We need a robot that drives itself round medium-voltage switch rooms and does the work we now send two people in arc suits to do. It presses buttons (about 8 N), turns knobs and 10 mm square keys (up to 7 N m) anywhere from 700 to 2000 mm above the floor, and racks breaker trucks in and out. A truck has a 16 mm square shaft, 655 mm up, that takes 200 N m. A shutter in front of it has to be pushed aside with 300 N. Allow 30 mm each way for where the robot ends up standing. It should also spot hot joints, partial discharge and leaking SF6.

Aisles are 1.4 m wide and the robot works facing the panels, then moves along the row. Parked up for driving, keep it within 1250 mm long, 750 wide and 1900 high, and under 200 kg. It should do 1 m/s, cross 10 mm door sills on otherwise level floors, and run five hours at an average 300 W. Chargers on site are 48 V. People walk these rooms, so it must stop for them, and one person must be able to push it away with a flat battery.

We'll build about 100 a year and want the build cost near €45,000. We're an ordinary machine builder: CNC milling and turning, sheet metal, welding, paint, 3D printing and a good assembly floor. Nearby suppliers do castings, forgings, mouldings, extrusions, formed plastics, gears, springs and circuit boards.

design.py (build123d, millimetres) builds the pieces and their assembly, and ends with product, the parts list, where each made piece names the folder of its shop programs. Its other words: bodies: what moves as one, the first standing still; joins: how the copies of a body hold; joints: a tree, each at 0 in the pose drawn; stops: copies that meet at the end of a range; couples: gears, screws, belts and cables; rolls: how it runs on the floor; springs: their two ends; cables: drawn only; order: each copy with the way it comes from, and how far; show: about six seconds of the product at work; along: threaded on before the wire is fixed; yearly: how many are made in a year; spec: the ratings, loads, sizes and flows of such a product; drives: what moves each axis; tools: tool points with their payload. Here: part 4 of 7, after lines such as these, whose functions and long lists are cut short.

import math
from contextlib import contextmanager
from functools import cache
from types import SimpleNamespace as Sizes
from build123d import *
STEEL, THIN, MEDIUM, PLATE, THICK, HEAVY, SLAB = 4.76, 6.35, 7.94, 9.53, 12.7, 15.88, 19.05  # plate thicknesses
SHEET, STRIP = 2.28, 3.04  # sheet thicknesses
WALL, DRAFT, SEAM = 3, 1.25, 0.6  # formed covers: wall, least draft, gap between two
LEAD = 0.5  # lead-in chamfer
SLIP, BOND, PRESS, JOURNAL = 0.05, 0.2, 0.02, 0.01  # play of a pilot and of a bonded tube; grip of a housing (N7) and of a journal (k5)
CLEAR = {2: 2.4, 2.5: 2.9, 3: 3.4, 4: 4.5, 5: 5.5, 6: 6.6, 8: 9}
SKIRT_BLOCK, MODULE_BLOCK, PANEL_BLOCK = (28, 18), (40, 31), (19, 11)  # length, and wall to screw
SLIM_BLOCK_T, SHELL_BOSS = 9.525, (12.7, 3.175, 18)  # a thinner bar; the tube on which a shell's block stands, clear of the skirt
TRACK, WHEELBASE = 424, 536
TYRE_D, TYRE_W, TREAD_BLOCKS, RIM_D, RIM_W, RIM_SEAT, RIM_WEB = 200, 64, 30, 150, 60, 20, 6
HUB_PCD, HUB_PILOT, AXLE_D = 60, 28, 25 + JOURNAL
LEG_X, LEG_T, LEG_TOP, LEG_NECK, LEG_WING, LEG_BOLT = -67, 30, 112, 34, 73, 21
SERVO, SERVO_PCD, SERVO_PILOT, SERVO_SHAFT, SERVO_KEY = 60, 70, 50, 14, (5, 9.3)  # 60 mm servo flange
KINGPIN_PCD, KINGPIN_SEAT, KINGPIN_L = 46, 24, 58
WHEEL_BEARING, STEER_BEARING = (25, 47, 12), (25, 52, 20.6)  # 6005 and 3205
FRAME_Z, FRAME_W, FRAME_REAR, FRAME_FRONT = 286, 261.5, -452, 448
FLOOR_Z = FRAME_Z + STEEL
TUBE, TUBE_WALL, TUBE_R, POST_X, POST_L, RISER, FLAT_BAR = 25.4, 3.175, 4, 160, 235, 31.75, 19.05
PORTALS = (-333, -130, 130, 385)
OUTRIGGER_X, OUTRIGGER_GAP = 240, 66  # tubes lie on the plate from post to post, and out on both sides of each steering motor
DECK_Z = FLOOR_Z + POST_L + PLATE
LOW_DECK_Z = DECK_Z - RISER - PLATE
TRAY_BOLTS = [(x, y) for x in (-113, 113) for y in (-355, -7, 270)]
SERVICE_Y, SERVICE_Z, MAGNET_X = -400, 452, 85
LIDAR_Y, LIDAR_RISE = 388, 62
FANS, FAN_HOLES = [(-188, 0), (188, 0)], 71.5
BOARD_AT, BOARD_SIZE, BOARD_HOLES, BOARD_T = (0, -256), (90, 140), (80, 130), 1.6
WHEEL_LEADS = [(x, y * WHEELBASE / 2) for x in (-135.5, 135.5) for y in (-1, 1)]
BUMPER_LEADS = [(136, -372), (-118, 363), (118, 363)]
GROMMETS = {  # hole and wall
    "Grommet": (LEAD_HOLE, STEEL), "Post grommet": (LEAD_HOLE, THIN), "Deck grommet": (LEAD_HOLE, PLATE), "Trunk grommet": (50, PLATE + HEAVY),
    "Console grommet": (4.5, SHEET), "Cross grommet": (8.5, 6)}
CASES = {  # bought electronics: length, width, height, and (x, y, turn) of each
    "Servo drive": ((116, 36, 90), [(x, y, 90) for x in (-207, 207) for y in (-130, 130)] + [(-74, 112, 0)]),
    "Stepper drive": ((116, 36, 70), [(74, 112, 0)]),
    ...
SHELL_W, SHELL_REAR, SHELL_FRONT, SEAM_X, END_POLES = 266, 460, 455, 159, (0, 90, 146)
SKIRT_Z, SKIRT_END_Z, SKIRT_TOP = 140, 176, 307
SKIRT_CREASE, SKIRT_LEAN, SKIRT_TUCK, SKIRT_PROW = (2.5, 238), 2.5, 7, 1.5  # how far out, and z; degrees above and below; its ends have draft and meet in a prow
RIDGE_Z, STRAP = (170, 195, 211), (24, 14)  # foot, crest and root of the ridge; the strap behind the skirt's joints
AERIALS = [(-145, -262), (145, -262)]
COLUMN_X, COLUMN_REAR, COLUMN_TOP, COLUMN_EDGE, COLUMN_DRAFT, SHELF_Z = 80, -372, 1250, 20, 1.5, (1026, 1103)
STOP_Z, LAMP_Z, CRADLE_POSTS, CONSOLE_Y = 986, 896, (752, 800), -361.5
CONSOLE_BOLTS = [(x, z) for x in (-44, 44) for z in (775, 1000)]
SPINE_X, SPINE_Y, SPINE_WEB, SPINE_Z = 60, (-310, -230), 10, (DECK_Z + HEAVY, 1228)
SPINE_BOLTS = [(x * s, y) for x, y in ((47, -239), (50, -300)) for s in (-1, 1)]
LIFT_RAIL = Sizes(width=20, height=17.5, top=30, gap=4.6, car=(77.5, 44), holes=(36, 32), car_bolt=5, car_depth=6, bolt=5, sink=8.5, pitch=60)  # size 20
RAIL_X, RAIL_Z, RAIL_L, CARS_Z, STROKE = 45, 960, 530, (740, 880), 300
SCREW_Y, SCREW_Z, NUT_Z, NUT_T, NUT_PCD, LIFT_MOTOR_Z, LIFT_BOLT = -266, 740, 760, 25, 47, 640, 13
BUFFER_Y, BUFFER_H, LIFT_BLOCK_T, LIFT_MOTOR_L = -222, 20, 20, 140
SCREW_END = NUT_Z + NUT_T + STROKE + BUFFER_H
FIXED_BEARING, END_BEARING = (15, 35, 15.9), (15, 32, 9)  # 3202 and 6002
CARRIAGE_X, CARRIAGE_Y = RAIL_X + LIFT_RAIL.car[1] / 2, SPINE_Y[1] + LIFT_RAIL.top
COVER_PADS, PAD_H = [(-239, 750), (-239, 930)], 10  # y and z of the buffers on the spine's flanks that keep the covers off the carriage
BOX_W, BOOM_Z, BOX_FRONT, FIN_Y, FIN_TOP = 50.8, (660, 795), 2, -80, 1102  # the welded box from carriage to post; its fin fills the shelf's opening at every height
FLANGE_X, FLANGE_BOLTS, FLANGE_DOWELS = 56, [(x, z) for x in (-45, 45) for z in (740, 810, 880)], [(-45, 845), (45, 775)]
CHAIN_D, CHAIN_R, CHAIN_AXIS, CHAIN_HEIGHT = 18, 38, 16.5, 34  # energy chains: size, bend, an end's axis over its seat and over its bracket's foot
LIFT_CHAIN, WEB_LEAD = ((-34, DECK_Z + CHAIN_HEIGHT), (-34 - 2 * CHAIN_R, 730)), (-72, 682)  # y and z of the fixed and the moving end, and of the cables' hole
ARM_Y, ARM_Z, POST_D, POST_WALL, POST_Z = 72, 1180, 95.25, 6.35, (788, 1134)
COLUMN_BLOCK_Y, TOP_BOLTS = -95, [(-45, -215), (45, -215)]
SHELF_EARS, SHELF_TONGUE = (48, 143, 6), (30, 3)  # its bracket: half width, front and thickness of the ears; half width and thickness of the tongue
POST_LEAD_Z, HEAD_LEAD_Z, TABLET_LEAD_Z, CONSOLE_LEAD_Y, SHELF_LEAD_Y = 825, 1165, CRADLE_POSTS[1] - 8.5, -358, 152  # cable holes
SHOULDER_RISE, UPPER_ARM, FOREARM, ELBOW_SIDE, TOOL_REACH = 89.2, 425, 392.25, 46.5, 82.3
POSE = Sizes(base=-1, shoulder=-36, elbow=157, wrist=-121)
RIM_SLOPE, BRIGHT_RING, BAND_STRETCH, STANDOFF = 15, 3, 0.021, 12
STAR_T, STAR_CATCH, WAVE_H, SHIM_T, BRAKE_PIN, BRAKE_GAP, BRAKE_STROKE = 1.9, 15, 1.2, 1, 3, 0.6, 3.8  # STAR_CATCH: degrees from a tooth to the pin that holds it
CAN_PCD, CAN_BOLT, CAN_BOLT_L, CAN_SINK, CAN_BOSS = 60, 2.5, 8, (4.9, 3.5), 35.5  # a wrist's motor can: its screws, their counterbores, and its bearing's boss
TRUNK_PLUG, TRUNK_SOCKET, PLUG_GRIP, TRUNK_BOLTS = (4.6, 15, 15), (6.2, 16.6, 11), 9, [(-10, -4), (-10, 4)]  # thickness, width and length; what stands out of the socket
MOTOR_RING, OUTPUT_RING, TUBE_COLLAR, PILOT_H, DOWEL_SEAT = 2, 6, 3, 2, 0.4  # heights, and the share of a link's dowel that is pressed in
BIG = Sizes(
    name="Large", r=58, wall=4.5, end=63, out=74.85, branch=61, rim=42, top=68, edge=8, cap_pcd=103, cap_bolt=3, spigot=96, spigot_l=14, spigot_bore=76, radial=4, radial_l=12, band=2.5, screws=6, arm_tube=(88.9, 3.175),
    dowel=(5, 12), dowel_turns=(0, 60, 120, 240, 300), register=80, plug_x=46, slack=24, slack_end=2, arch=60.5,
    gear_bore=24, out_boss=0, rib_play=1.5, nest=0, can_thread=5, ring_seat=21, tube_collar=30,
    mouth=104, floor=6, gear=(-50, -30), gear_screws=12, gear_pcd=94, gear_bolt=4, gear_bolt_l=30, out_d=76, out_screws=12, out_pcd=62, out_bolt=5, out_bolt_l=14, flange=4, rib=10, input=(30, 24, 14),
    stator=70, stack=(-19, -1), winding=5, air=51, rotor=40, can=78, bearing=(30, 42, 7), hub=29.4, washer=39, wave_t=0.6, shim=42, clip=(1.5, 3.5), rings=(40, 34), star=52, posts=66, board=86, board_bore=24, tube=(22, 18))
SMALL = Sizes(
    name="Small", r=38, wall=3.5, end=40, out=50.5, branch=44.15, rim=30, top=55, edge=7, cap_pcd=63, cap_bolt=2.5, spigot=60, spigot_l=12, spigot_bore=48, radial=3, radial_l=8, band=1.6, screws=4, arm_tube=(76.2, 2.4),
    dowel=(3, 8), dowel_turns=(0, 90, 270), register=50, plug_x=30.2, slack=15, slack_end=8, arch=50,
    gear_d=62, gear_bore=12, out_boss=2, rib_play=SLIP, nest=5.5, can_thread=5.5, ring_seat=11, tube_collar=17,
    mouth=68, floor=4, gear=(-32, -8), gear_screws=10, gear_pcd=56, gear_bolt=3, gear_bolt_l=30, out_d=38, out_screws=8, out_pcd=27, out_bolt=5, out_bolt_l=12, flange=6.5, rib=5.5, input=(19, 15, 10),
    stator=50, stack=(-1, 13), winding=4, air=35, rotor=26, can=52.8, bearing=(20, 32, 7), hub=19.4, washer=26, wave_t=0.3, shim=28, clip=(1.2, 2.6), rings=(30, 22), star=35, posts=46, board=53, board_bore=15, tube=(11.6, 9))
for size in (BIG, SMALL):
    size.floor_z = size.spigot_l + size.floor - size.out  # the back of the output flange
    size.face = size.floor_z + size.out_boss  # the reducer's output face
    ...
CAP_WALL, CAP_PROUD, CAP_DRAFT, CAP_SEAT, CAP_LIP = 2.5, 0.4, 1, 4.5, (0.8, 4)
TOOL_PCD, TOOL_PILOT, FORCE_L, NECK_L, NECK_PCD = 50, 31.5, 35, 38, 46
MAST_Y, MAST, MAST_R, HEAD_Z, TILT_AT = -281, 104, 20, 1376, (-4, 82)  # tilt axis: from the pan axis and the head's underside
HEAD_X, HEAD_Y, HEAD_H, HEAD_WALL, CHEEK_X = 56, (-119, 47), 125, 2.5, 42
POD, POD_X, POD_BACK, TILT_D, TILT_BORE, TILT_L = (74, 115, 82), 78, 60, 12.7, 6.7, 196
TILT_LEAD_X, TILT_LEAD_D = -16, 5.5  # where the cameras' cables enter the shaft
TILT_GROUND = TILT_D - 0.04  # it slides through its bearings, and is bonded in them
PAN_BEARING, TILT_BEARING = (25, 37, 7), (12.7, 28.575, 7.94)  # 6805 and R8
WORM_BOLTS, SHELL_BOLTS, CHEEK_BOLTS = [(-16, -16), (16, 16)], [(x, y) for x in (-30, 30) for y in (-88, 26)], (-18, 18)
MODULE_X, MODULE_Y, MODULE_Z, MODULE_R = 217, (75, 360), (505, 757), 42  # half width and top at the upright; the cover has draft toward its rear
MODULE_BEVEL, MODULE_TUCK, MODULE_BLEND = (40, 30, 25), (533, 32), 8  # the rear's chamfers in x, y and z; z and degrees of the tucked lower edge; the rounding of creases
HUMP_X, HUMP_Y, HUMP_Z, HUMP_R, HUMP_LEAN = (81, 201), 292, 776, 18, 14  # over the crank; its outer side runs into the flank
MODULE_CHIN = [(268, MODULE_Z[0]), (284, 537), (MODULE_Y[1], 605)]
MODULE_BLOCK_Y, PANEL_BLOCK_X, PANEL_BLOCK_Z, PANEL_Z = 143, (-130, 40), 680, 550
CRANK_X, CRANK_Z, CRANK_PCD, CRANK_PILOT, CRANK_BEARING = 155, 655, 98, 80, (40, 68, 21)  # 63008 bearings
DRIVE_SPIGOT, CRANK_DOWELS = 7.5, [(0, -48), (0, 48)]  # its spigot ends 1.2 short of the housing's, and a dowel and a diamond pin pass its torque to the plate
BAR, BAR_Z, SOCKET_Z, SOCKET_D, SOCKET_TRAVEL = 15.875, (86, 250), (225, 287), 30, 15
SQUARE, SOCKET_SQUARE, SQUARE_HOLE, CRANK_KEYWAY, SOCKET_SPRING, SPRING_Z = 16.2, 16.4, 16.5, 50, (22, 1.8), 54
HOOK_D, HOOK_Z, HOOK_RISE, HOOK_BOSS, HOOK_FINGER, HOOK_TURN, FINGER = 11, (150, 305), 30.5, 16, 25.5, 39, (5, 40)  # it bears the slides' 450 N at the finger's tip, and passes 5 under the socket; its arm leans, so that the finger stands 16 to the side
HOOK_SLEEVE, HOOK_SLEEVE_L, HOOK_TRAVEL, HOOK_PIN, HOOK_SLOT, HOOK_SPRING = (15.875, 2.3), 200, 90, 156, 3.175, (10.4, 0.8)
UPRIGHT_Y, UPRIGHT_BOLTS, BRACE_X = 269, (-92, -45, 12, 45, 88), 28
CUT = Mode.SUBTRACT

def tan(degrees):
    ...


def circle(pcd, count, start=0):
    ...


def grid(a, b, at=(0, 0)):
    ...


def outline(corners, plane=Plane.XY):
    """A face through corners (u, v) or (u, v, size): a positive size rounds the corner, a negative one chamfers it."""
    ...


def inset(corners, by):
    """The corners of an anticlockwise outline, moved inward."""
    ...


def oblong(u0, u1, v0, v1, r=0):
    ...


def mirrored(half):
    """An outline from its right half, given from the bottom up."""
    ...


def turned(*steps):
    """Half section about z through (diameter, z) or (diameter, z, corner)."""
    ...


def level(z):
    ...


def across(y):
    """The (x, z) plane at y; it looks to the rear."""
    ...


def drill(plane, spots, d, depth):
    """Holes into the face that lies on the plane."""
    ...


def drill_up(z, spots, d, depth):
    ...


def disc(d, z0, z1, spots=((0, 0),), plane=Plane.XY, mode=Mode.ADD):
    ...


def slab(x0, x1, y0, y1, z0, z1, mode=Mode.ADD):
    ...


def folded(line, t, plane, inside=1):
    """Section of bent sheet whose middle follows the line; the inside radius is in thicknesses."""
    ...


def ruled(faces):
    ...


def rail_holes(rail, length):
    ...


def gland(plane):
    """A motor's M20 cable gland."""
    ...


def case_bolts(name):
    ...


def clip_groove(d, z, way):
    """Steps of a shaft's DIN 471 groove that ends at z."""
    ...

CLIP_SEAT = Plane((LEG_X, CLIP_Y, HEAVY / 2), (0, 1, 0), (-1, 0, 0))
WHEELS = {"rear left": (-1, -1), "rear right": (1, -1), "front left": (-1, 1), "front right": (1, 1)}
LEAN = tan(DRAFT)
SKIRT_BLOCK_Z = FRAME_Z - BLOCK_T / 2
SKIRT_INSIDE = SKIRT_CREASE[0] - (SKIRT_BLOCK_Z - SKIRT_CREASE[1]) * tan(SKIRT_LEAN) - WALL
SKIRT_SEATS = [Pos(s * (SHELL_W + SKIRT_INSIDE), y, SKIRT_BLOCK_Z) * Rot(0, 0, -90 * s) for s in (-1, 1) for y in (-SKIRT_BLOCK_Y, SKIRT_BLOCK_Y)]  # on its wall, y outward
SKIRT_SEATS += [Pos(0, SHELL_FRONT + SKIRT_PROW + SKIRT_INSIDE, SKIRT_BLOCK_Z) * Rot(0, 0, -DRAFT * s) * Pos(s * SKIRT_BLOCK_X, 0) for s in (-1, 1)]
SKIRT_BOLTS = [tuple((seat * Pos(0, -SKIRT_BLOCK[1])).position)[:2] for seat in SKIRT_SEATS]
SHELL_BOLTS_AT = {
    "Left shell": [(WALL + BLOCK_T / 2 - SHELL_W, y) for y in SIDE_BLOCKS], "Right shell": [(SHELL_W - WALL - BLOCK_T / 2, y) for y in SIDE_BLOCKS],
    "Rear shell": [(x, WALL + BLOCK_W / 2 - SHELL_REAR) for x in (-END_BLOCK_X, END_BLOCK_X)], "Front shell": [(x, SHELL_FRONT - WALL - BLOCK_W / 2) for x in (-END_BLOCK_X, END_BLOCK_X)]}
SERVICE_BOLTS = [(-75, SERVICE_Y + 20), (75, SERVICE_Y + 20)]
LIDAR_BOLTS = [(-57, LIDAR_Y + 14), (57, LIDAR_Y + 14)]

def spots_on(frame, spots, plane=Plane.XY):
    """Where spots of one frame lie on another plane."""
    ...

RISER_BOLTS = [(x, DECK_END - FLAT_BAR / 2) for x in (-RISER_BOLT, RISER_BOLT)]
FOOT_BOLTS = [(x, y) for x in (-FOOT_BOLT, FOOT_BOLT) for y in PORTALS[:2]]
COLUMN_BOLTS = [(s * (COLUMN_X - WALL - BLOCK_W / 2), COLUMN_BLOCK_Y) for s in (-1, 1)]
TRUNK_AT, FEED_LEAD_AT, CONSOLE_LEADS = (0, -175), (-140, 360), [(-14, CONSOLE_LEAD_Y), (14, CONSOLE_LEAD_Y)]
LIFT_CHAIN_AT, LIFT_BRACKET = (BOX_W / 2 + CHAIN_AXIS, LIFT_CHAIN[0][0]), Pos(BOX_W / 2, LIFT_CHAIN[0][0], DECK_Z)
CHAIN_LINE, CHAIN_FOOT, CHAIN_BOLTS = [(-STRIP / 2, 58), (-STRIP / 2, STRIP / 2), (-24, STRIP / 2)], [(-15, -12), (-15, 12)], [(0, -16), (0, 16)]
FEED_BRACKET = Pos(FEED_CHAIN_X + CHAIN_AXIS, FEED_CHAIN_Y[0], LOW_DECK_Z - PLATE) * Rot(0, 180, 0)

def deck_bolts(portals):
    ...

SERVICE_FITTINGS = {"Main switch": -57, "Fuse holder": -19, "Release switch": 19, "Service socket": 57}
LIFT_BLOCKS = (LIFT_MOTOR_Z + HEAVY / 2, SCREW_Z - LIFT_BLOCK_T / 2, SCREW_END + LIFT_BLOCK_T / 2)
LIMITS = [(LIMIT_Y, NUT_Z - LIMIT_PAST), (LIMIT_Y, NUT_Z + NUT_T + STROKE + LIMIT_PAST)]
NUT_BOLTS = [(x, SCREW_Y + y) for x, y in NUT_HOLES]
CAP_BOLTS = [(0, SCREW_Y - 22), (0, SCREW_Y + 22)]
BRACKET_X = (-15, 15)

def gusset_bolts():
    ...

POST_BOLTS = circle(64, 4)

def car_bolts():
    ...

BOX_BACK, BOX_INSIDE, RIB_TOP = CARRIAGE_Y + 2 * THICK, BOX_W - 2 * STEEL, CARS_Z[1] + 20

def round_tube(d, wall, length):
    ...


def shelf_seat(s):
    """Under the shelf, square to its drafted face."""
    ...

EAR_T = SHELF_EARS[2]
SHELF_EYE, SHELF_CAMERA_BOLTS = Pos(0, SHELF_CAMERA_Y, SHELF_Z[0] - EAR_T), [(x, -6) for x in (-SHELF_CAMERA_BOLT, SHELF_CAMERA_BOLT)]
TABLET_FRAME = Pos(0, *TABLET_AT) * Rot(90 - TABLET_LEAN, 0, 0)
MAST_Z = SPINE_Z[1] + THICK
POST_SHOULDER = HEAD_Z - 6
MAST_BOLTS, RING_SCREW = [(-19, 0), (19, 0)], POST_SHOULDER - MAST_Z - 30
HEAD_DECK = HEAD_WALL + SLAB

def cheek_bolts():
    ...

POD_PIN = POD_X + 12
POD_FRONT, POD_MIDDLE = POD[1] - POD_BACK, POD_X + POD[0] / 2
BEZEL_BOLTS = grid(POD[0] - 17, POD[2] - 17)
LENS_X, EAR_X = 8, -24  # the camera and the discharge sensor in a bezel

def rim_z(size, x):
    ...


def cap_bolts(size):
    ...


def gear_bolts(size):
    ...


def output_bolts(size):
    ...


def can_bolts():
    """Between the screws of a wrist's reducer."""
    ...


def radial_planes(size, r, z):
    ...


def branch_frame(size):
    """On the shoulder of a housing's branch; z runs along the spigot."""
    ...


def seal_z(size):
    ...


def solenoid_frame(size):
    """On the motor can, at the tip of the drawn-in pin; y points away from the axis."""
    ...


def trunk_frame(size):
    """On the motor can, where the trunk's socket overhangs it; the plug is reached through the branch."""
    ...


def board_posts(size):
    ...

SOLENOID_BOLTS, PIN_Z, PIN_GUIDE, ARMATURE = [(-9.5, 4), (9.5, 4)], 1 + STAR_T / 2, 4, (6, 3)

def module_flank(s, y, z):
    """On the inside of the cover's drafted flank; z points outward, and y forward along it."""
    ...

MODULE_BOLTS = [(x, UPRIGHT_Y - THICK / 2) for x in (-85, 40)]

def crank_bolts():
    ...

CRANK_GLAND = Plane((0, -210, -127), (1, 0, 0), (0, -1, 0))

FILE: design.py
def make_crank_drive():
    """Its flange seats on z = 0; the motor stands off along -y."""
    with BuildPart() as drive:
        disc(110, -85, 0)
        disc(CRANK_PILOT, 0, DRIVE_SPIGOT)
        extrude(outline(oblong(-42, 42, -42, 42, 12), level(-85)), -84)
        extrude(outline(oblong(-40, 40, -167, -87, -9), across(-30)), 180)
        drill(level(THICK), [(0, 0)], 58, THICK)
        drill(Plane.XY, [(0, 0)], 45.1, 40)
        drill(Plane.XY, crank_bolts(), 6, 14)
        drill(Plane.XY, CRANK_DOWELS, 6 + PRESS, 13)
        gland(CRANK_GLAND)
    return drive.part


CRANK_SHAFT, CRANK_KEY = 25, (8, 15.8)


def make_crank_drive_shaft():
    with BuildPart() as shaft:
        revolve(turned((0, -39.95), (45, -39.95), (45, 0), (CRANK_SHAFT, 0), (CRANK_SHAFT, THICK + SPRING_Z, -LEAD), (0, THICK + SPRING_Z)), Axis.Z)
        slab(0, CRANK_KEY[1] - 0.3, -CRANK_KEY[0] / 2, CRANK_KEY[0] / 2, THICK + CRANK_KEYWAY - 55, THICK + CRANK_KEYWAY - 5)
    return shaft.part


CRANK_SEAT = 2 * CRANK_BEARING[2] - 4
CRANK_HOUSING_L, HOOK_AT = CRANK_SEAT + 7, (-45, 0)


def make_crank_housing():
    """z = 0 is the crank plate's front. Its whole length holds the hook's sleeve."""
    bore = CRANK_BEARING[1] - PRESS
    with BuildPart() as housing:
        revolve(turned((bore, -4, -LEAD), (CRANK_PILOT + 0.1, -4, -LEAD), (CRANK_PILOT + 0.1, 0), (110, 0, -LEAD), (110, CRANK_HOUSING_L, -LEAD), (58, CRANK_HOUSING_L), (58, CRANK_SEAT), (bore, CRANK_SEAT)), Axis.Z)
        drill(level(CRANK_HOUSING_L), crank_bolts(), CLEAR[6], CRANK_HOUSING_L)
        drill(level(CRANK_HOUSING_L), [HOOK_AT], 16, CRANK_HOUSING_L + 4)
    return housing.part


def make_crank_spindle():
    d, bore, end = CRANK_BEARING[0] + JOURNAL, CRANK_SHAFT + SLIP, BAR_Z[0] + 40
    with BuildPart() as spindle:
        revolve(turned((bore, -9, -LEAD), (d, -9, -LEAD), *clip_groove(d, -4, 1), (d, CRANK_SEAT), (47, CRANK_SEAT), (47, BAR_Z[0] + 6, -LEAD), (34, BAR_Z[0] + 6), (34, end, -1), (SQUARE_HOLE, end), (SQUARE_HOLE, BAR_Z[0]), (bore, BAR_Z[0])), Axis.Z)
        slab(0, CRANK_KEY[1], -CRANK_KEY[0] / 2, CRANK_KEY[0] / 2, -9, CRANK_KEYWAY, CUT)
        drill(Plane.YZ.offset(24), [(0, CRANK_KEYWAY)], 9, 24)  # run-out of the keyway
        extrude(outline(oblong(-SQUARE / 2, SQUARE / 2, -SQUARE / 2, SQUARE / 2), level(BAR_Z[0])), 40, mode=CUT)
    return spindle.part


SOCKET_PIN = SOCKET_Z[0] + 12


def make_crank_bar():
    with BuildPart() as bar:
        extrude(outline(oblong(-BAR / 2, BAR / 2, -BAR / 2, BAR / 2), level(BAR_Z[0])), BAR_Z[1] - BAR_Z[0])
        drill_up(BAR_Z[0], [(0, 0)], 6, 13)
        drill(Plane.YZ.offset(BAR / 2), [(0, SOCKET_PIN)], 5, BAR)  # spring pin
    return bar.part


def make_bar_cap():
    """It keeps the bar in, seats the spring and ends the stroke."""
    tail = SPRING_Z + SOCKET_TRAVEL - BAR_Z[0]
    with BuildPart() as cap:
        revolve(turned((11, tail), (16, tail, -LEAD), (16, -3), (24.6, -3), (24.6, 0, -0.3), (CLEAR[6], 0), (CLEAR[6], -9), (11, -9)), Axis.Z)
    return cap.part


def make_socket_spring():
    return round_tube(*SOCKET_SPRING, BAR_Z[0] - 3 - SPRING_Z)


def make_crank_socket():
    """For a breaker truck's 16 mm square. It rocks by a degree on the bar and its pin, and so takes up a skew stand."""
    half = SOCKET_SQUARE / 2
    with BuildPart() as socket:
        revolve(turned((SQUARE_HOLE, SOCKET_Z[0]), (SOCKET_D, SOCKET_Z[0], -1), (SOCKET_D, SOCKET_Z[1], -1.5), (BAR + 8, SOCKET_Z[1]), (SQUARE_HOLE, SOCKET_Z[1] - 4)), Axis.Z)
        slab(-half, half, -half, half, *SOCKET_Z, CUT)
        drill(Plane.YZ.offset(SOCKET_D / 2), [(0, SOCKET_PIN)], 5.6, SOCKET_D)
    return socket.part


def make_spring_pin():
    with BuildPart() as pin:
        revolve(turned((3, -14), (5, -14, -LEAD), (5, 14, -LEAD), (3, 14)), Axis.Z)
        slab(0, 3, -0.3, 0.3, -14, 14, CUT)
    return pin.part


def make_shutter_hook():
    """Its finger leads the socket by 50 and pushes the breaker's shutter aside; it then slides back on its spring while the socket goes home."""
    with BuildPart() as hook:
        disc(HOOK_D, *HOOK_Z)
        drill(Plane.YZ.offset(HOOK_D / 2), [(0, HOOK_PIN)], 3 - PRESS, HOOK_D)
        drill(Plane(Rot(0, 0, HOOK_TURN) * across(-HOOK_D / 2).location), [(0, HOOK_Z[1] - MEDIUM / 2)], 3 - PRESS, HOOK_D)
    return hook.part


def make_hook_arm():
    """Pressed and pinned on the hook's end; x runs up to the finger."""
    boss, half = HOOK_BOSS / 2, FINGER[0] / 2 + 2
    with BuildPart() as arm:
        extrude(outline([(-boss, -boss, 5), (6, -boss, 4), (12, -half, 8), (HOOK_RISE, -half, 4), (HOOK_RISE, half, 4), (12, half, 8), (6, boss, 4), (-boss, boss, 5)]), MEDIUM)
        drill(level(MEDIUM), [(0, 0)], HOOK_D - PRESS, MEDIUM)
        drill(level(MEDIUM), [(HOOK_FINGER, 0)], FINGER[0] - PRESS, MEDIUM)
        drill(across(-boss), [(0, MEDIUM / 2)], 3 - PRESS, HOOK_BOSS)
    return arm.part


def make_hook_sleeve():
    """The hook's pin runs in its slot, which keeps the hook upright and ends its stroke."""
    with BuildPart() as sleeve:
        add(round_tube(*HOOK_SLEEVE, HOOK_SLEEVE_L))
        with BuildSketch(Plane.YZ), Locations((0, HOOK_PIN - HOOK_TRAVEL / 2)):
            SlotOverall(HOOK_TRAVEL + 3, HOOK_SLOT, rotation=90)
        extrude(amount=-HOOK_SLEEVE[0], mode=CUT)
    return sleeve.part


def make_hook_spring():
    return round_tube(*HOOK_SPRING, HOOK_Z[0])


def module_section(y, wall, bevel=0):
    """Across the cover at y; bevel is the share of the rear's chamfers by which it is drawn in."""
    (bevel_x, bevel_y, bevel_z), (crease, tuck), low = MODULE_BEVEL, MODULE_TUCK, MODULE_Z[0] - 12
    draft = (y - UPRIGHT_Y + THICK) * LEAN
    half, top = MODULE_X + draft - bevel * bevel_x, MODULE_Z[1] + draft - bevel * bevel_z
    corners = [(half - (crease - low + draft) * tan(tuck), low - draft), (half, crease, MODULE_BLEND), (half, top, MODULE_R - bevel * bevel_z)]
    return outline(inset(mirrored(corners), wall), across(y))


def hump_section(y, wall):
    (left, right), drop = HUMP_X, 44
    corners = [(left - drop * tan(HUMP_LEAN), HUMP_Z - drop), (right + drop * tan(HUMP_LEAN), HUMP_Z - drop), (right, HUMP_Z, HUMP_R), (left, HUMP_Z, HUMP_R)]
    return outline(inset(corners, wall + (MODULE_Y[1] - y) * LEAN), across(y))


@cache
def module_body(wall):
    """It runs on past the cover's open front and lower edge; with a wall, the room inside it."""
    (rear, front), (bevel_x, bevel_y, bevel_z) = MODULE_Y, MODULE_BEVEL
    slope = math.atan2(bevel_x + bevel_z, 2 * bevel_y)
    brow = rear + bevel_y + wall * math.tan(slope / 2)
    with BuildPart() as hump:
        add(ruled([hump_section(y, wall) for y in (HUMP_Y + wall, front + 15)]))
        fillet([e for e in hump.edges().group_by(Axis.Y)[0] if e.center().Z > HUMP_Z - 35], MODULE_BLEND - 2 - wall)
    with BuildPart() as body:
        add(ruled([module_section(rear + wall, wall, (brow - rear - wall) / bevel_y), module_section(brow, wall), module_section(front + 15, wall)]))
        fillet([e for e in body.edges() if e.bounding_box().size.Y < 0.01 and e.center().Y < front and e.bounding_box().max.Z > MODULE_Z[0]], MODULE_BLEND - wall)
        add(hump.part)
        fillet([e for e in body.edges(Select.NEW) if e.center().Y < front], MODULE_BLEND - 3 + wall)
    return body.part


CHIN_END = tuple(1.5 * Vector(MODULE_CHIN[2]) - 0.5 * Vector(MODULE_CHIN[1]))[:2]
CHIN = [(200, MODULE_Z[0] - 1), (200, 470), (CHIN_END[0], 470), CHIN_END, (*MODULE_CHIN[1], 60), (MODULE_CHIN[0][0], MODULE_Z[0] - 1, 35)]
CHIN_SLOPE = Plane((0, *MODULE_CHIN[1]), (1, 0, 0), Vector(1, 0, 0).cross(Vector(0, *MODULE_CHIN[2]) - Vector(0, *MODULE_CHIN[1])))
CRANK_SLOT = oblong(CRANK_X - 27, CRANK_X + 27, 560, CRANK_Z + 68, 20)
REAR_NOTCH = oblong(-190, 190, MODULE_Z[0] - 30, 526, 9)  # the feed's screw and rails pass through it
PANEL_BLOCK_Y = MODULE_Y[1] - SHEET - SLIM_BLOCK_T / 2
PANEL_SEATS = [Pos(module_flank(s, PANEL_BLOCK_Y, PANEL_BLOCK_Z).position) * Rot(0, 90 * s, 0) for s in (-1, 1)]
PANEL_SEATS += [Pos(x, PANEL_BLOCK_Y, MODULE_Z[1] - WALL + (PANEL_BLOCK_Y - UPRIGHT_Y + THICK) * LEAN) for x in PANEL_BLOCK_X]
PANEL_BOLTS = [tuple((seat * Pos(0, 0, -PANEL_BLOCK[1])).position)[::2] for seat in PANEL_SEATS]


def make_module_cover():
    with BuildPart() as cover:
        add(module_body(0))
        add(module_body(WALL), mode=CUT)
        slab(-300, 300, 0, MODULE_Y[1], MODULE_Z[0], 800, Mode.INTERSECT)
        extrude(outline(CHIN, Plane.YZ), 300, both=True, mode=CUT)
        extrude(outline(REAR_NOTCH, across(MODULE_Y[0])), -2 * MODULE_BEVEL[1], mode=CUT)
        drill(level(MODULE_Z[1] + 1), MODULE_BOLTS, CLEAR[4], 2 * WALL)
    return cover.part


def chin_line():
    """Middle of the panel: up the chin's slope, and up the cover's open front."""
    slope, front = Axis(CHIN_SLOPE.offset(SHEET / 2).origin, CHIN_SLOPE.y_dir), MODULE_Y[1] - SHEET / 2
    return [*((corner.Y, corner.Z) for corner in (slope.intersect(level(PANEL_Z)), slope.intersect(across(front)))), (front, HUMP_Z)]


def make_chin_panel():
    """It closes the cover's front and chin."""
    gap, narrow = WALL + SEAM, MODULE_X - WALL + (MODULE_CHIN[1][0] - UPRIGHT_Y + THICK) * LEAN - SEAM
    with BuildPart() as mouth:
        for section in (module_section, hump_section):
            extrude(section(MODULE_Y[1], gap), 100)
    with BuildPart() as panel:
        extrude(folded(chin_line(), SHEET, Plane.YZ), narrow, both=True)
        add(mouth.part, mode=Mode.INTERSECT)
        extrude(outline(CRANK_SLOT, across(MODULE_Y[1])), 10, mode=CUT)
        slab(CRANK_X - 59, 300, 0, 400, PANEL_Z + 30, MODULE_CHIN[2][1] + 12, CUT)  # the crank's housing dips through the chin
        extrude(outline(oblong(CRANK_X - 59, 300, 0, 90), CHIN_SLOPE), 5, both=True, mode=CUT)
        drill(across(MODULE_Y[1] - SHEET), PANEL_BOLTS, CLEAR[5], SHEET)
    return panel.part


# ---------------------------------------------------------------- where each copy goes, and in which order
# The screws of wheel units, slides, arm and camera head go in with threadlocker, which is listed as no join
PLACES, BODIES, JOINS, ORDER, BENCH = {}, {"chassis": []}, [], [], []
JOINTS, STOPS, COUPLES, DRIVES, SPRINGS = [], [], [], [], []
HOME, FLIP = Location(), Rot(180, 0, 0)
X, Y, Z = Vector(1, 0, 0), Vector(0, 1, 0), Vector(0, 0, 1)


def point(frame, *spot):
    return [round(v, 3) for v in (frame * Pos(*spot or (0, 0, 0))).position]


def heading(frame, way=Z):
    return [round(v, 5) for v in (frame * Pos(way)).position - frame.position]


def lay(name, body, frame):
    PLACES.setdefault(name, []).append(frame)
    copy = f"{name}-{len(PLACES[name])}"
    BODIES.setdefault(body, []).append(copy)
    return copy


def step(copies, frame=HOME, way=Z, travel=60, **more):
    """The copies come in from the way given in the frame."""
    steps = BENCH[-1] if BENCH else ORDER
    steps.append({"put": list(copies), **(more or {"from": heading(frame, way), "travel": travel})})
    return copies


def put(name, body, frame=HOME, way=Z, travel=60, **more):
    return step([lay(name, body, frame)], frame, way, travel, **more)[0]


def put_all(name, body, frames, way=Z, travel=60):
    return step([lay(name, body, frame) for frame in frames], frames[0], way, travel)


def put_unit(parts, frame, way=Z, travel=60):
    """The parts of one bought unit, each (name, body)."""
    return step([lay(name, body, frame) for name, body in parts], frame, way, travel)


def screws(name, body, frame, spots, z=0, below=False):
    """Heads bear at z of the frame, on the side that z points to unless they come from below."""
    frames = [frame * Pos(*spot, z) * (FLIP if below else HOME) for spot in spots]
    return put_all(name, body, frames, Z, float(name.split("x")[-1]) + 12)


def grommets(name, body, *frames):
    put_all(name, body, frames, Z, GROMMETS[name][1] + 8)


def join(kind, first, *others):
    JOINS.extend([first, other, kind] for other in others)


@contextmanager
def group(name, frame=HOME, way=Z, travel=60, **more):
    """What is built on the bench first, and then goes in as one."""
    BENCH.append([])
    yield
    ORDER.append({"group": name, "steps": BENCH.pop()})
    step([f"@{name}"], frame, way, travel, **more)


def bearing(name, seat, shaft, frame, way=Z, travel=40):
    """Outer and inner ring on their two bodies."""
    return put_unit([(f"{name} outer ring", seat), (f"{name} inner ring", shaft)], frame, way, travel)


def joint(name, on, moves, frame, kind="hinge", way=Z, **more):
    JOINTS.append({"name": name, "type": kind, "on": on, "moves": moves, "at": point(frame), "axis": heading(frame, way), **more})


def drive(name, by, rated, peak, speed, brake=True):
    DRIVES.append({"joint": name, "by": list(by), "rated": rated, "peak": peak, "speed": speed, "brake": brake})


def on_plane(origin, x_dir, z_dir):
    return Plane(origin, x_dir, z_dir).location


def wheel_frame(name):
    x, y = WHEELS[name]
    return Pos(x * TRACK / 2, y * WHEELBASE / 2, TYRE_D / 2) * Rot(0, 0, 0 if x > 0 else 180)


def steering_motor_frame(name):
    return wheel_frame(name) * Pos(0, 0, FLOOR_Z - TYRE_D / 2) * FLIP


TYRES = {}

def wheel_unit(name):
    unit, leg_body, wheel = wheel_frame(name), f"{name} leg", f"{name} wheel"
    axle, arm = unit * Plane.YZ.location, unit * Pos(0, 0, LEG_TOP)
    leg_at, pin_at = axle * Pos(0, 0, LEG_X), arm * Pos(0, 0, HEAVY)
    with group(f"{name} wheel unit", HOME, -Z):
        housing = put("Steering housing", "chassis", pin_at)
        outer, inner = bearing("Steering bearing", "chassis", leg_body, pin_at * Pos(0, 0, KINGPIN_SEAT), -Z)
        put("Bore circlip 52", "chassis", pin_at * Pos(0, 0, KINGPIN_SEAT - 2), -Z, 15)
        join("press", housing, outer, put("Steering seal", "chassis", pin_at * Pos(0, 0, 12.5), -Z, 15))
        join("press", put("Kingpin", leg_body, pin_at, -Z), inner)
        put("Circlip 25", leg_body, pin_at * Pos(0, 0, KINGPIN_SEAT + STEER_BEARING[2]), Z, 20)
        put("Steering arm", leg_body, arm, -Z, 10)
        screws("Screw M6x25", leg_body, arm, circle(KINGPIN_PCD, 4, 45), below=True)
        with group(f"{name} wheel leg", unit, -Z, 15):
            leg = put("Wheel leg", leg_body, leg_at)
            rings = [bearing("Wheel bearing", leg_body, wheel, leg_at * Pos(0, 0, 3 + k * WHEEL_BEARING[2]), -Z) for k in (1, 0)]
            join("press", leg, *(outer for outer, _ in rings))
            join("press", put("Hub", wheel, axle, Z, 40), *(inner for _, inner in rings))
            put("Circlip 25", wheel, leg_at * Pos(0, 0, 1.8), -Z, 10)
            motor = put_unit([("Wheel motor", leg_body), ("Wheel motor shaft", wheel)], leg_at, -Z, 40)
            screws("Screw M5x16", leg_body, leg_at, circle(SERVO_PCD, 4, 45), -8, below=True)
            join("press", leg, put("Dowel 6x20", leg_body, arm * Pos(LEG_X + LEG_T / 2, 0, -11.5), Z, 15))
        screws("Screw M8x30", leg_body, arm, [(LEG_X + LEG_T / 2, y) for y in (-LEG_BOLT, LEG_BOLT)], HEAVY)
        put("Cable clip", leg_body, arm * CLIP_SEAT.location, Z, 10)
        screws("Screw M5x10", leg_body, arm * CLIP_SEAT.location, [(0, 0)], 2)
        with group(f"{name} tyre", axle, Z, 70):
            rim = put("Rim", wheel, axle)
            TYRES[name] = put("Tyre", wheel, axle, -Z, 70)
            join("glue", rim, TYRES[name])
        screws("Button screw M6x12", wheel, axle, circle(HUB_PCD, 6), RIM_SEAT + RIM_WEB)
    top = steering_motor_frame(name)
    steering = put_unit([("Steering motor", "chassis"), ("Steering motor shaft", leg_body)], top, -Z, 40)
    screws("Screw M5x20", "chassis", top, circle(SERVO_PCD, 4, 45), -8, below=True)
    joint(f"{name} steering", "chassis", leg_body, unit, range=[-90, 90])
    joint(f"{name} wheel", leg_body, wheel, Pos(unit.position), way=X)
    drive(f"{name} steering", steering, 14, 20, 90, False)
    drive(f"{name} wheel", motor, 12, 30, 580)


def build_frame():
    plate, portals, axis = put("Base plate", "chassis", Pos(0, 0, FRAME_Z)), [], FLOOR_Z + TUBE / 2
    for y in PORTALS:
        name, length = ("Rear post", POST_L) if y < 0 else ("Front post", POST_L - RISER - PLATE)
        portals.append(put_all(name, "chassis", [Pos(x, y, FLOOR_Z) for x in (-POST_X, POST_X)]))
        join("weld", plate, *portals[-1])
        join("weld", put("Frame rail", "chassis", Pos(0, y, FLOOR_Z + length), Y), *portals[-1])
    for s, t in WHEELS.values():
        name, k = ("Rear beam", 0) if t < 0 else ("Front beam", 2)
        beam = put(name, "chassis", on_plane((s * POST_X, PORTALS[k] + TUBE / 2, axis), X * s, Y), X)
        join("weld", beam, plate, portals[k][s > 0], portals[k + 1][s > 0])
        for side in (-1, 1):
            start = (s * (POST_X + TUBE / 2), (t * WHEELBASE + side * (OUTRIGGER_GAP + TUBE)) / 2, axis)
            join("weld", put("Outrigger", "chassis", on_plane(start, Z, X * s), X), plate, beam)
    join("weld", plate, *put_all("Shell boss", "chassis", [Pos(*spot, FLOOR_Z) for spots in SHELL_BOLTS_AT.values() for spot in spots], Z, 20))
    grommets("Grommet", "chassis", *(Pos(*spot, FRAME_Z) for spot in WHEEL_LEADS + BUMPER_LEADS))
    put("Battery tray", "chassis", HOME, -Z)
    screws("Screw M5x8", "chassis", HOME, TRAY_BOLTS, FRAME_Z - SHEET, below=True)


def fitting(name, frame):
    """A 22 mm panel fitting: the head from the front, its block from behind."""
    head = put(name, "chassis", frame, Z, 20)
    put(f"{name} block", "chassis", frame * Pos(0, 0, -SHEET), -Z, 15)
    return head


def case_frames(name):
    return [Pos(x, y, FLOOR_Z) * Rot(0, 0, turn) for x, y, turn in CASES[name][1]]


def fit_electronics():
    for name in CASES:
        frames = case_frames(name)
        for frame in frames:
            put(name, "chassis", frame, Z, 20)
        screws("Screw M4x6", "chassis", level(FLOOR_Z).location, [spot for frame in frames for spot in spots_on(frame, case_bolts(name))], 2)
    put_all("Fan", "chassis", [Pos(*at, FLOOR_Z) for at in FANS])
    screws("Screw M4x30", "chassis", HOME, [spot for at in FANS for spot in grid(FAN_HOLES, FAN_HOLES, at)[::3]], FLOOR_Z + 25)
    board = Pos(*BOARD_AT, FLOOR_Z + STANDOFF)
    put_all("Standoff", "chassis", [board * Pos(*spot, -STANDOFF) for spot in grid(*BOARD_HOLES)], Z, 10)
    put("Power board", "chassis", board)
    screws("Screw M3x6", "chassis", board, grid(*BOARD_HOLES), BOARD_T)
    with group("service panel", HOME, Z, 10):
        put("Service panel", "chassis")
        for name, x in SERVICE_FITTINGS.items():
            fitting(name, across(SERVICE_Y).location * Pos(x, SERVICE_Z))
    screws("Screw M4x6", "chassis", HOME, SERVICE_BOLTS, FLOOR_Z + SHEET)
    with group("lidar", HOME, Y, 80):
        top = Pos(0, LIDAR_Y, FLOOR_Z + LIDAR_RISE)
        put("Lidar bracket", "chassis", Pos(0, LIDAR_Y, FLOOR_Z))
        put("Lidar", "chassis", top)
        screws("Screw M4x8", "chassis", top, [(0, -22), (0, 22)], -SHEET, below=True)
    screws("Screw M4x6", "chassis", HOME, LIDAR_BOLTS, FLOOR_Z + SHEET)


def fit_skirt():
    with group("skirt", HOME, -Z, 330):
        halves = put("Left skirt", "chassis"), put("Right skirt", "chassis", HOME, X)
        join("glue", *halves)
        for turn, reach in ((180, SHELL_REAR), (0, SHELL_FRONT)):
            prow = Rot(0, 0, turn) * Pos(0, reach + SKIRT_PROW + SKIRT_INSIDE - STRAP[0] / 2 * LEAN, SKIRT_BLOCK_Z) * Rot(90 + SKIRT_LEAN, 0, 0)
            join("glue", put("Skirt strap", "chassis", prow * Pos(0, SKIRT_TOP - SKIRT_BLOCK_Z - STRAP[1] / 2 - 1), Z, 20), *halves)
        for seat in SKIRT_SEATS:
            join("glue", halves[seat.position.X > 0], put("Skirt block", "chassis", seat * Rot(-90, 0, 0), -Z, 20))
    screws("Screw M5x16", "chassis", HOME, SKIRT_BOLTS, FLOOR_Z)


def fit_decks():
    with group("front deck"):
        deck = put("Front deck", "chassis", Pos(0, 0, LOW_DECK_Z - PLATE))
        chain_anchor("feed", FEED_BRACKET, 90)
    screws("Sunk screw M6x16", "chassis", HOME, deck_bolts(PORTALS[2:]), LOW_DECK_Z)
    put("Deck riser", "chassis", Pos(0, RISER_BOLTS[0][1], LOW_DECK_Z))
    put("Rear deck", "chassis", Pos(0, 0, DECK_Z - PLATE))
    screws("Sunk screw M6x16", "chassis", HOME, deck_bolts(PORTALS[:2]), DECK_Z)
    screws("Sunk screw M6x50", "chassis", HOME, RISER_BOLTS, DECK_Z)
    grommets("Deck grommet", "chassis", *(Pos(*spot, DECK_Z - PLATE) for spot in (*CONSOLE_LEADS, LIFT_CHAIN_AT)), Pos(*FEED_LEAD_AT, LOW_DECK_Z - PLATE))
    return deck


def rails(name, rail, body, frames, length, screw):
    put_all(name, body, frames, Z, 30)
    screws(screw, body, frames[0], [spot for frame in frames for spot in spots_on(frame, [(u, 0) for u in rail_holes(rail, length)], Plane(frames[0]))], rail.height - rail.sink)


def chain_end(body, frame):
    put("Chain end", body, frame, Z, 10)
    screws("Screw M4x6", body, frame, CHAIN_BOLTS, 3)


def chain_anchor(name, frame, turn):
    with group(f"{name} chain anchor", frame, Z, 20):
        put("Chain bracket", "chassis", frame)
        chain_end("chassis", frame * Plane.YZ.location * Pos(0, CHAIN_HEIGHT) * Rot(0, 0, turn))
    screws("Screw M4x10", "chassis", frame, CHAIN_FOOT, STRIP)


def build_lift():
    axis = lambda z: Pos(0, SCREW_Y, z)
    side = Plane.YZ.offset(SPINE_X).location
    chain_anchor("lift", LIFT_BRACKET, 0)
    with group("lift", HOME, Z, 60):
        spine = put("Spine", "chassis")
        grommets("Deck grommet", "chassis", across(SPINE_Y[0] + PLATE).location * Pos(0, HEAD_LEAD_Z))
        rails("Lift rail", LIFT_RAIL, "chassis", [on_plane((x, SPINE_Y[1], RAIL_Z), Z, Y) for x in (-RAIL_X, RAIL_X)], RAIL_L, "Screw M5x20")
        with group("ball screw", HOME, Y, 90):
            screw, nut = step([lay("Lift screw", "lift screw", axis(SCREW_Z)), lay("Lift nut", "lift", axis(NUT_Z))])
            bracket = put("Nut bracket", "lift", Pos(0, 0, NUT_Z), Z, 380)
            screws("Button screw M6x20", "lift", HOME, NUT_BOLTS, NUT_Z - 10, below=True)  # low heads here and on the bearing's cap leave the buffer its way
            with group("fixed bearing", HOME, -Z, 90):
                block = put("Fixed block", "chassis", Pos(0, 0, SCREW_Z - LIFT_BLOCK_T))
                outer, inner = bearing("Fixed bearing", "chassis", "lift screw", axis(SCREW_Z - FIXED_BEARING[2]))
                put("Bearing cap", "chassis", Pos(0, 0, SCREW_Z))
                screws("Button screw M4x10", "chassis", HOME, CAP_BOLTS, SCREW_Z + STRIP)
                low = put("Buffer", "chassis", Pos(0, BUFFER_Y, SCREW_Z), Z, 15)
            join("press", block, outer)
            join("press", screw, inner)
            put("Nut spacer", "lift screw", axis(SCREW_Z - FIXED_BEARING[2] - 5), -Z, 50)
            put("Lock nut", "lift screw", axis(SCREW_Z - FIXED_BEARING[2] - 10), -Z, 50)
            coupling = put("Coupling", "lift screw", axis(LIFT_MOTOR_Z + 18), -Z, 30)
            with group("end bearing", HOME, Z, 40):
                block = put("End block", "chassis", Pos(0, 0, SCREW_END + LIFT_BLOCK_T) * Rot(0, 180, 0))
                outer, inner = bearing("End bearing", "chassis", "lift screw", axis(SCREW_END), -Z)
                high = put("Buffer", "chassis", Pos(0, BUFFER_Y, SCREW_END) * FLIP, Z, 15)
            join("press", screw, inner)
        with group("lift motor", HOME, -Z, 120):
            put("Lift motor plate", "chassis", Pos(0, 0, LIFT_MOTOR_Z))
            motor = put_unit([("Lift motor", "chassis"), ("Lift motor shaft", "lift screw")], axis(LIFT_MOTOR_Z), -Z, 40)
            screws("Screw M5x20", "chassis", axis(LIFT_MOTOR_Z), circle(SERVO_PCD, 4, 45), -8, below=True)
        join("clamp", coupling, screw, motor[1])
        join("press", spine, *put_all("Dowel 4x16", "chassis", [across(SPINE_Y[0] + 16).location * Pos(0, z) for z in LIFT_BLOCKS], Z, 22))
        screws("Screw M6x20", "chassis", across(SPINE_Y[0]).location, [(x, z) for x in (-LIFT_BOLT, LIFT_BOLT) for z in LIFT_BLOCKS])
        put_all("Limit switch", "chassis", [side * Pos(*spot) for spot in LIMITS], Z, 35)
        for s in (-1, 1):
            put_all("Cover buffer", "chassis", [on_plane((s * SPINE_X, y, z), Y, X * s) for y, z in COVER_PADS], Z, 15)
        put_all("Lift rail block", "lift", [on_plane((x, SPINE_Y[1], z), Z, Y) for x in (-RAIL_X, RAIL_X) for z in CARS_Z], X, 540)
        plate = across(CARRIAGE_Y + THICK).location
        carriage, flange_at = put("Lift carriage", "lift", plate, -Z, 20), across(BOX_BACK).location
        screws("Screw M5x12", "lift", plate, car_bolts(), 5.5, below=True)
        screws("Screw M6x20", "lift", plate, [(x, NUT_Z + NUT_T / 2) for x in BRACKET_X], 6.5, below=True)
        join("press", carriage, *put_all("Dowel 6x24", "lift", [plate * Pos(*spot, THICK - 24) for spot in FLANGE_DOWELS], -Z, 30))
        with group("lift box", HOME, Y, 30):
            post = put("Lift post", "lift", Pos(0, ARM_Y, POST_Z[0]))
            join("weld", post, put("Pedestal", "lift", Pos(0, ARM_Y, ARM_Z), Z, 20))
            strips = [put(name, "lift", HOME, -Y, 20) for name in ("Lift cap", "Lift floor")]
            webs = [put("Lift web", "lift", Plane.YZ.offset(x).location, Z * s, 20) for x, s in ((-BOX_W / 2, -1), (BOX_INSIDE / 2, 1))]
            for web in webs:
                join("weld", web, post, *strips)
            join("weld", post, strips[0])
            join("weld", put("Lift flange", "lift", flange_at, Z, 20), *webs, *strips)
            grommets("Post grommet", "lift", on_plane((0, ARM_Y - POST_D / 2 + 0.5, POST_LEAD_Z), X, Y))
            grommets("Grommet", "lift", Plane.YZ.offset(BOX_INSIDE / 2).location * Pos(*WEB_LEAD))
            chain_end("lift", Plane.YZ.offset(BOX_W / 2).location * Pos(*LIFT_CHAIN[1]))
        screws("Screw M8x25", "lift", flange_at, FLANGE_BOLTS, below=True)
        put("Spine foot", "chassis", Pos(0, 0, DECK_Z), -Z, 70)
        screws("Screw M8x30", "chassis", HOME, SPINE_BOLTS, DECK_Z, below=True)
        put("Spine top", "chassis", Pos(0, 0, SPINE_Z[1]))
        screws("Sunk screw M8x25", "chassis", HOME, SPINE_BOLTS, MAST_Z)
    screws("Screw M8x40", "chassis", HOME, FOOT_BOLTS, DECK_Z + HEAVY)
    grommets("Trunk grommet", "chassis", Pos(*TRUNK_AT, DECK_Z - PLATE))
    for frame, right in ((side, True), (Plane.YZ.offset(-SPINE_X - THIN).location, False)):
        put("Gusset", "chassis", frame, Z if right else -Z, 20)
        screws("Button screw M6x16", "chassis", frame, gusset_bolts(), THIN * right, below=not right)
    with group("console", HOME, -Y, 20):
        console, face = put("Console", "chassis"), across(CONSOLE_Y).location
        join("press", console, *put_all("Clinch nut", "chassis", [face * Pos(0, z, -SHEET) * FLIP for z in CRADLE_POSTS], Z, 8))  # they clinch themselves into the sheet
        grommets("Console grommet", "chassis", face * Pos(0, TABLET_LEAD_Z) * FLIP)
        fitting("Stop button", face * Pos(0, STOP_Z))
        put_unit([("Start button", "chassis"), ("Start button lens", "chassis")], face * Pos(0, LAMP_Z), Z, 20)
        put("Start button block", "chassis", face * Pos(0, LAMP_Z, -SHEET), -Z, 15)
    screws("Screw M5x10", "chassis", across(SPINE_Y[0] - SHEET).location, CONSOLE_BOLTS)
    joint("lift", "chassis", "lift", Pos(0, ARM_Y, ARM_Z), "slide", range=[0, STROKE])
    joint("lift screw", "chassis", "lift screw", axis(SCREW_Z))
    COUPLES.append({"follows": "lift screw", "drive": "lift", "ratio": -360 / 5, "between": [screw, nut], "unit": True})
    STOPS.extend({"joint": "lift", "at": at, "between": [bracket, buffer]} for at, buffer in ((0, low), (STROKE, high)))
    drive("lift", motor, 1400, 4000, 100)


def close_column():
    for name, s in (("Left column", -1), ("Right column", 1)):
        with group(name.lower(), HOME, X * s, 120):
            cover = put(name, "chassis")
            foot = put("Cover block", "chassis", Pos(*COLUMN_BOLTS[s > 0], DECK_Z), -X * s, 20)
            join("glue", cover, foot, put("Spacer", "chassis", Pos(*TOP_BOLTS[s > 0], MAST_Z), -Z, 20))
            join("glue", cover, put("Cover block", "chassis", shelf_seat(s) * Pos(0, 0, WALL), -X * s, 60))
    screws("Screw M5x16", "chassis", HOME, COLUMN_BOLTS, DECK_Z - PLATE, below=True)
    screws("Button screw M4x16", "chassis", HOME, TOP_BOLTS, COLUMN_TOP - (TOP_BOLTS[1][0] - 3.8) * tan(COLUMN_DRAFT))
    with group("shelf camera", HOME, -Z, 20):
        put("Shelf mount", "chassis")
        put("Shelf camera", "chassis", SHELF_EYE, -Z, 20)
        screws("Button screw M3x8", "chassis", SHELF_EYE, SHELF_CAMERA_BOLTS, SHELF_TONGUE[1])
    for s in (-1, 1):
        screws("Button screw M5x16", "chassis", shelf_seat(s), [(0, 0)], -EAR_T, below=True)
    put_all("Aerial", "chassis", [Pos(*at, DECK_Z) for at in AERIALS], Z, 15)
    cradle = step([lay("Cradle", "chassis", TABLET_FRAME)], HOME, -Y, 30)[0]
    screws("Screw M5x14", "chassis", across(CONSOLE_Y).location, [(0, z) for z in CRADLE_POSTS], 8)
    tablet = [lay(name, "chassis", TABLET_FRAME) for name in ("Tablet", "Tablet glass", "Tablet key")]
    step(tablet, path=[heading(TABLET_FRAME, 13 * Y), heading(TABLET_FRAME, 60 * Z)])
    join("rests", tablet[0], cradle)


HEAD = Pos(0, MAST_Y, HEAD_Z)
TILT = HEAD * Pos(0, *TILT_AT)
PAN_WORM, TILT_WORM = HEAD * Pos(0, 0, HEAD_DECK), TILT * on_plane((CHEEK_X, 0, 0), Z, -X)


def set_screw(name, body, frame, r, z):
    """Along x of the frame, with its tip at r."""
    put(name, body, frame * Plane.YZ.offset(r + float(name.split("x")[-1])).location * Pos(0, z), Z, 18)


def build_head():
    foot, base_at = Pos(0, MAST_Y, MAST_Z), HEAD * Pos(0, 0, HEAD_WALL)
    with group("pan post", HOME, Z, 30):
        post = put("Pan post", "chassis", foot)
        put("Slip ring", "chassis", Pos(0, MAST_Y, POST_SHOULDER - 4), -Z, 130)
        set_screw("Set screw M4x10", "chassis", foot, 12.45, RING_SCREW)
    screws("Screw M5x16", "chassis", foot, POST_BOLTS, 7)
    put("Mast", "chassis", foot, Z, 200)
    screws("Sunk screw M4x12", "chassis", Pos(0, MAST_Y, POST_SHOULDER + 4), MAST_BOLTS)
    with group("camera head", HOME, Z, 70):
        base = put("Head base", "pan", base_at)
        for k in (1, 0):
            outer, inner = bearing("Pan bearing", "pan", "chassis", base_at * Pos(0, 0, k * PAN_BEARING[2]), -Z)
            join("press", base, outer)
            join("press", post, inner)
        output_at = PAN_WORM * Rot(0, 0, -90)
        pan = step([lay("Worm drive", "pan", PAN_WORM), lay("Worm output", "chassis", output_at)])
        screws("Screw M3x35", "pan", PAN_WORM, WORM_BOLTS, 29)
        inners = []
        for x in (CHEEK_X, -CHEEK_X - MEDIUM):
            frame = TILT * Plane.YZ.offset(x).location
            with group(f"{'right' if x > 0 else 'left'} cheek", HOME, X if x > 0 else Z, 60):
                cheek = put("Head cheek", "pan", frame)
                outer, inner = bearing("Tilt bearing", "pan", "tilt", frame)
                join("press", cheek, outer)
                inners.append(inner)
                if x > 0:
                    tilt = put_unit([("Worm drive", "pan"), ("Worm output", "tilt")], TILT_WORM)
                    screws("Screw M3x35", "pan", TILT_WORM, WORM_BOLTS, 29)
        screws("Screw M4x20", "pan", base_at, cheek_bolts(), 5, below=True)
        shaft = put("Tilt shaft", "tilt", TILT * Plane.YZ.location, Z, 160)
        join("glue", shaft, *inners)
        join("press", shaft, put("Cable bush", "tilt", TILT * on_plane((TILT_LEAD_X, TILT_GROUND / 2, 0), X, Y), Z, 8))
        set_screw("Set screw M4x5", "tilt", TILT_WORM, TILT_GROUND / 2, 34.5)
        put("Head front", "pan", HEAD, Y, 60)
        screws("Sunk screw M3x8", "pan", HEAD, [spot for spot in SHELL_BOLTS if spot[1] > 0], below=True)
    set_screw("Set screw M4x5", "chassis", output_at, TILT_D / 2, 34.5)
    put("Head rear", "pan", HEAD, -Y, 130)
    screws("Sunk screw M3x8", "pan", HEAD, [spot for spot in SHELL_BOLTS if spot[1] < 0], below=True)
    for camera, pod in (("Zoom camera", TILT), ("Thermal camera", TILT * Rot(0, 180, 0))):
        put("Pod", "tilt", pod, X, 50)
        screws("Screw M3x8", "tilt", pod * on_plane((POD_PIN, 11, 0), X, Y), [(0, 0)])
        bezel = pod * on_plane((POD_MIDDLE, POD_FRONT - STRIP, 0), X, Y)
        with group(camera.lower(), bezel, Z, 100):
            put("Pod bezel", "tilt", bezel)
            put("Discharge sensor", "tilt", bezel * Pos(EAR_X, 0, STRIP), Z, 30)
            put("Discharge sensor nut", "tilt", bezel * Pos(EAR_X, 0), -Z, 25)
            put(camera, "tilt", bezel * Pos(LENS_X, 0), -Z, 15)
            screws("Screw M3x8", "tilt", bezel, [(LENS_X - 17, -21), (LENS_X + 17, 21)], STRIP)
        screws("Tapping screw 2.9x9.5", "tilt", bezel, BEZEL_BOLTS, STRIP)
    joint("pan", "chassis", "pan", HEAD, range=[-180, 180])
    joint("tilt", "pan", "tilt", TILT, way=X, range=[-90, 90])
    drive("pan", pan[::-1], 2, 3, 60, False)  # the worms lock themselves
    drive("tilt", tilt, 2, 3, 40, False)


def arm_frames():
    """Size, housing frame and output frame of each joint."""
    branch, wrist = branch_frame(BIG), branch_frame(SMALL)
    o1 = Pos(0, ARM_Y, ARM_Z + SHOULDER_RISE)
    h1 = o1 * Rot(0, 0, POSE.base)
    o2 = h1 * branch * Pos(0, 0, BIG.out)
    h2 = o2 * Rot(0, 0, POSE.shoulder - 90)
    h3 = h2 * Pos(UPPER_ARM, 0) * Rot(0, 0, 180)
    o3 = h3 * Rot(0, 0, POSE.elbow - 180)
    h4 = o3 * Pos(FOREARM, 0, -BIG.out - ELBOW_SIDE) * Rot(0, 180, 0)
    o4 = h4 * Rot(0, 0, -POSE.wrist - 90)
    h5 = o4 * Pos(0, 0, -SMALL.out) * wrist.inverse()
    o5 = h5 * Rot(0, 0, -90)
    h6 = o5 * Pos(0, 0, -SMALL.out) * wrist.inverse()
    return {"base": (BIG, h1, o1), "shoulder": (BIG, h2, o2), "elbow": (BIG, h3, o3), "wrist 1": (SMALL, h4, o4), "wrist 2": (SMALL, h5, o5), "wrist 3": (SMALL, h6, h6)}


ARM = arm_frames()
LINKS = ["lift", "shoulder link", "upper arm", "forearm", "first wrist link", "second wrist link", "tool"]
FOOT = Pos(0, ARM_Y, ARM_Z)
TOOL = ARM["wrist 3"][2] * Pos(0, 0, -TOOL_REACH) * FLIP
CROSS = TOOL * Pos(0, 0, FORCE_L + NECK_L + THIN)
ELBOW = ARM["elbow"][2] * Pos(0, 0, -BIG.out - ELBOW_SIDE)
# Each joint's own range; the controller keeps links and tools clear of each other and of the column
ARM_RANGES = {"base": [-360 - POSE.base, 360 - POSE.base], "shoulder": [-360 - POSE.shoulder, 360 - POSE.shoulder], "elbow": [-360 - POSE.elbow, 360 - POSE.elbow],
              "wrist 1": [-360 - POSE.wrist, 360 - POSE.wrist], "wrist 2": [-360, 360], "wrist 3": [-360, 360]}
ELBOW_ROOM = {"lift": STROKE, "base": 90, "shoulder": 90 - POSE.shoulder, "wrist 1": -90 - POSE.wrist, "wrist 2": -90}


def joint_bodies(name):
    """The bodies of a joint's housing and of its output: the first two joints stand on their outputs."""
    k = list(ARM).index(name)
    return (LINKS[k + 1], LINKS[k]) if k < 2 else (LINKS[k], LINKS[k + 1])


def link_dowels(size, body, seat, frame):
    """In the floor of a flange or collar whose mouth lies on the frame."""
    join("press", seat, *put_all(f"{size.name} link pin", body, [frame * Pos(*spot, size.spigot_l - size.dowel_free) for spot in size.dowel_at], -Z, 20))


def trunk_socket(body, frame):
    put_unit([("Trunk socket", body), ("Trunk plug", body)], frame)
    screws("Screw M2x5", body, frame, TRUNK_BOLTS, 1.5)


def joint_motor(name, way, travel):
    """It is pressed together before it meets the reducer."""
    size, at, _ = ARM[name]
    case, rotor, kind = joint_bodies(name)[0], f"{name} rotor", size.name
    with group(f"{name} motor", at, way, travel):
        shaft = put(f"{kind} rotor shaft", rotor, at, Z, 20)
        magnets = put(f"{kind} rotor", rotor, at * Pos(0, 0, size.stack[0]), Z, 50)
        with group(f"{name} stator", at, Z, 60):
            can = put(f"{kind} motor can", case, at)
            outer, inner = bearing(f"{kind} rotor bearing", case, rotor, at * Pos(0, 0, size.bearing_z), -Z, 50)
            stator = put(f"{kind} stator", case, at, -Z, 40)
        collar = put(f"{kind} brake collar", rotor, at)
    join("press", shaft, inner, collar)
    join("glue", shaft, magnets)
    join("press", can, outer)
    join("glue", can, stator)
    return shaft, stator, magnets

def arm_joint(name, frame, way, travel):
    size, at, out = ARM[name]
    (case, output), rotor, kind = joint_bodies(name), f"{name} rotor", size.name
    high = lambda z: at * Pos(0, 0, z)
    with group(f"{name} joint", frame, way, travel):
        put(f"{kind} joint housing", case, at)
        gear = [lay(f"{kind} reducer", case, at), lay(f"{kind} reducer output", output, out), lay(f"{kind} wave generator", rotor, at)]
        if size is BIG:
            with group(f"{name} drive", at, -Z, 110):
                step(gear, at)
                shaft, stator, magnets = joint_motor(name, Z, 30)
        else:  # the reducer covers the can's screws
            shaft, stator, magnets = joint_motor(name, -Z, 110)
            screws(f"Screw M{CAN_BOLT}x{CAN_BOLT_L}", case, at, can_bolts(), size.gear[1] + CAN_SINK[1], below=True)
            step(gear, at, -Z, 60)
        join("glue", shaft, gear[2])
        screws(f"{'Screw' if size is BIG else 'Button screw'} M{size.gear_bolt}x{size.gear_bolt_l}", case, at, gear_bolts(size), size.gear[0], below=True)
        with group(f"{name} flange", out, -Z, 110):
            flange = put(f"{kind} output flange", output, out)
            put(f"{kind} seal", output, out * Pos(0, 0, seal_z(size)), in_place="opened")
            tube = put(f"{kind} cable tube", output, out, -Z, 110)
            join("press", tube, flange, put(f"{kind} tube bush", output, out * Pos(0, 0, size.spigot_l - size.out - TUBE_COLLAR) * FLIP, Z, 15))
            link_dowels(size, output, flange, out * Pos(0, 0, -size.out))
        screws(f"Screw M{size.out_bolt}x{size.out_bolt_l}", output, out, output_bolts(size), size.spigot_l - size.out, below=True)
        star = put(f"{kind} star wheel", f"{name} brake", high(size.star_z))
        washer = put(f"{kind} wave washer", rotor, high(size.star_z + STAR_T))
        put(f"{kind} shim ring", rotor, high(size.shim_z))
        put(f"Circlip {size.bearing[0]}", rotor, high(size.shim_z + SHIM_T), Z, 15)
        join("glue", shaft, put(f"{kind} motor encoder ring", rotor, high(size.ring_z)))
        solenoid = put_unit([("Brake solenoid", case), ("Brake pin", f"{name} brake pin")], at * solenoid_frame(size))
        screws("Screw M2x5", case, at * solenoid_frame(size), SOLENOID_BOLTS, 1.5)
        trunk_socket(case, at * trunk_frame(size))
        put_all("Standoff", case, [high(size.can_top) * Pos(*spot) for spot in board_posts(size)], Z, 10)
        put(f"{kind} drive board", case, high(size.board_z))
        screws("Screw M3x6", case, at, board_posts(size), size.board_z + BOARD_T)
        ring_at = high(size.tube_top - OUTPUT_RING) * Rot(0, 0, 150)
        put(f"{kind} output encoder ring", output, ring_at)
        set_screw("Set screw M2.5x4", output, ring_at, (size.ring_seat - PRESS) / 2, OUTPUT_RING / 2)
        join("press", tube, put(f"{kind} tube bush", output, high(size.tube_top), Z, 15))
        put(f"{kind} joint cap", case, at)
        put_all(f"Screw M{size.cap_bolt}x10", case, [at * Pos(x, y, rim_z(size, x) + CAP_SEAT) for x, y in cap_bolts(size)], Z, 40)
    k = list(ARM).index(name)
    sense = -Z if name in ("wrist 2", "wrist 3", "wrist 1") else Z
    joint(name, LINKS[k], LINKS[k + 1], at, way=sense, range=ARM_RANGES[name], **({"after": ELBOW_ROOM} if name == "elbow" else {}))
    joint(rotor, case, rotor, at, way=sense if k > 1 else -sense)
    joint(f"{name} brake", rotor, f"{name} brake", at, holds_by=[washer, star])  # the star wheel slips under the wave washer in a hard stop
    joint(f"{name} brake pin", case, f"{name} brake pin", at * solenoid_frame(size), "slide", Y, range=[-BRAKE_STROKE, 0], holds_by=solenoid)
    STOPS.extend({"joint": f"{name} brake pin", "at": end, "between": solenoid} for end in (-BRAKE_STROKE, 0))
    COUPLES.append({"follows": rotor, "drive": name, "ratio": -100, "between": [gear[2], gear[1]], "unit": True})
    drive(name, (stator, magnets), *((67, 150) if size is BIG else (24, 28)), 180)  # size 25: its rated torque; size 17: within its limit for the average load


def radial_screws(size, body, frame):
    """Round the shoulder of a spigot."""
    for plane in radial_planes(size, size.radial_r, size.radial_z):
        put(f"Screw M{size.radial}x{size.radial_l}", body, frame * plane.location, Z, size.radial_l + 18)
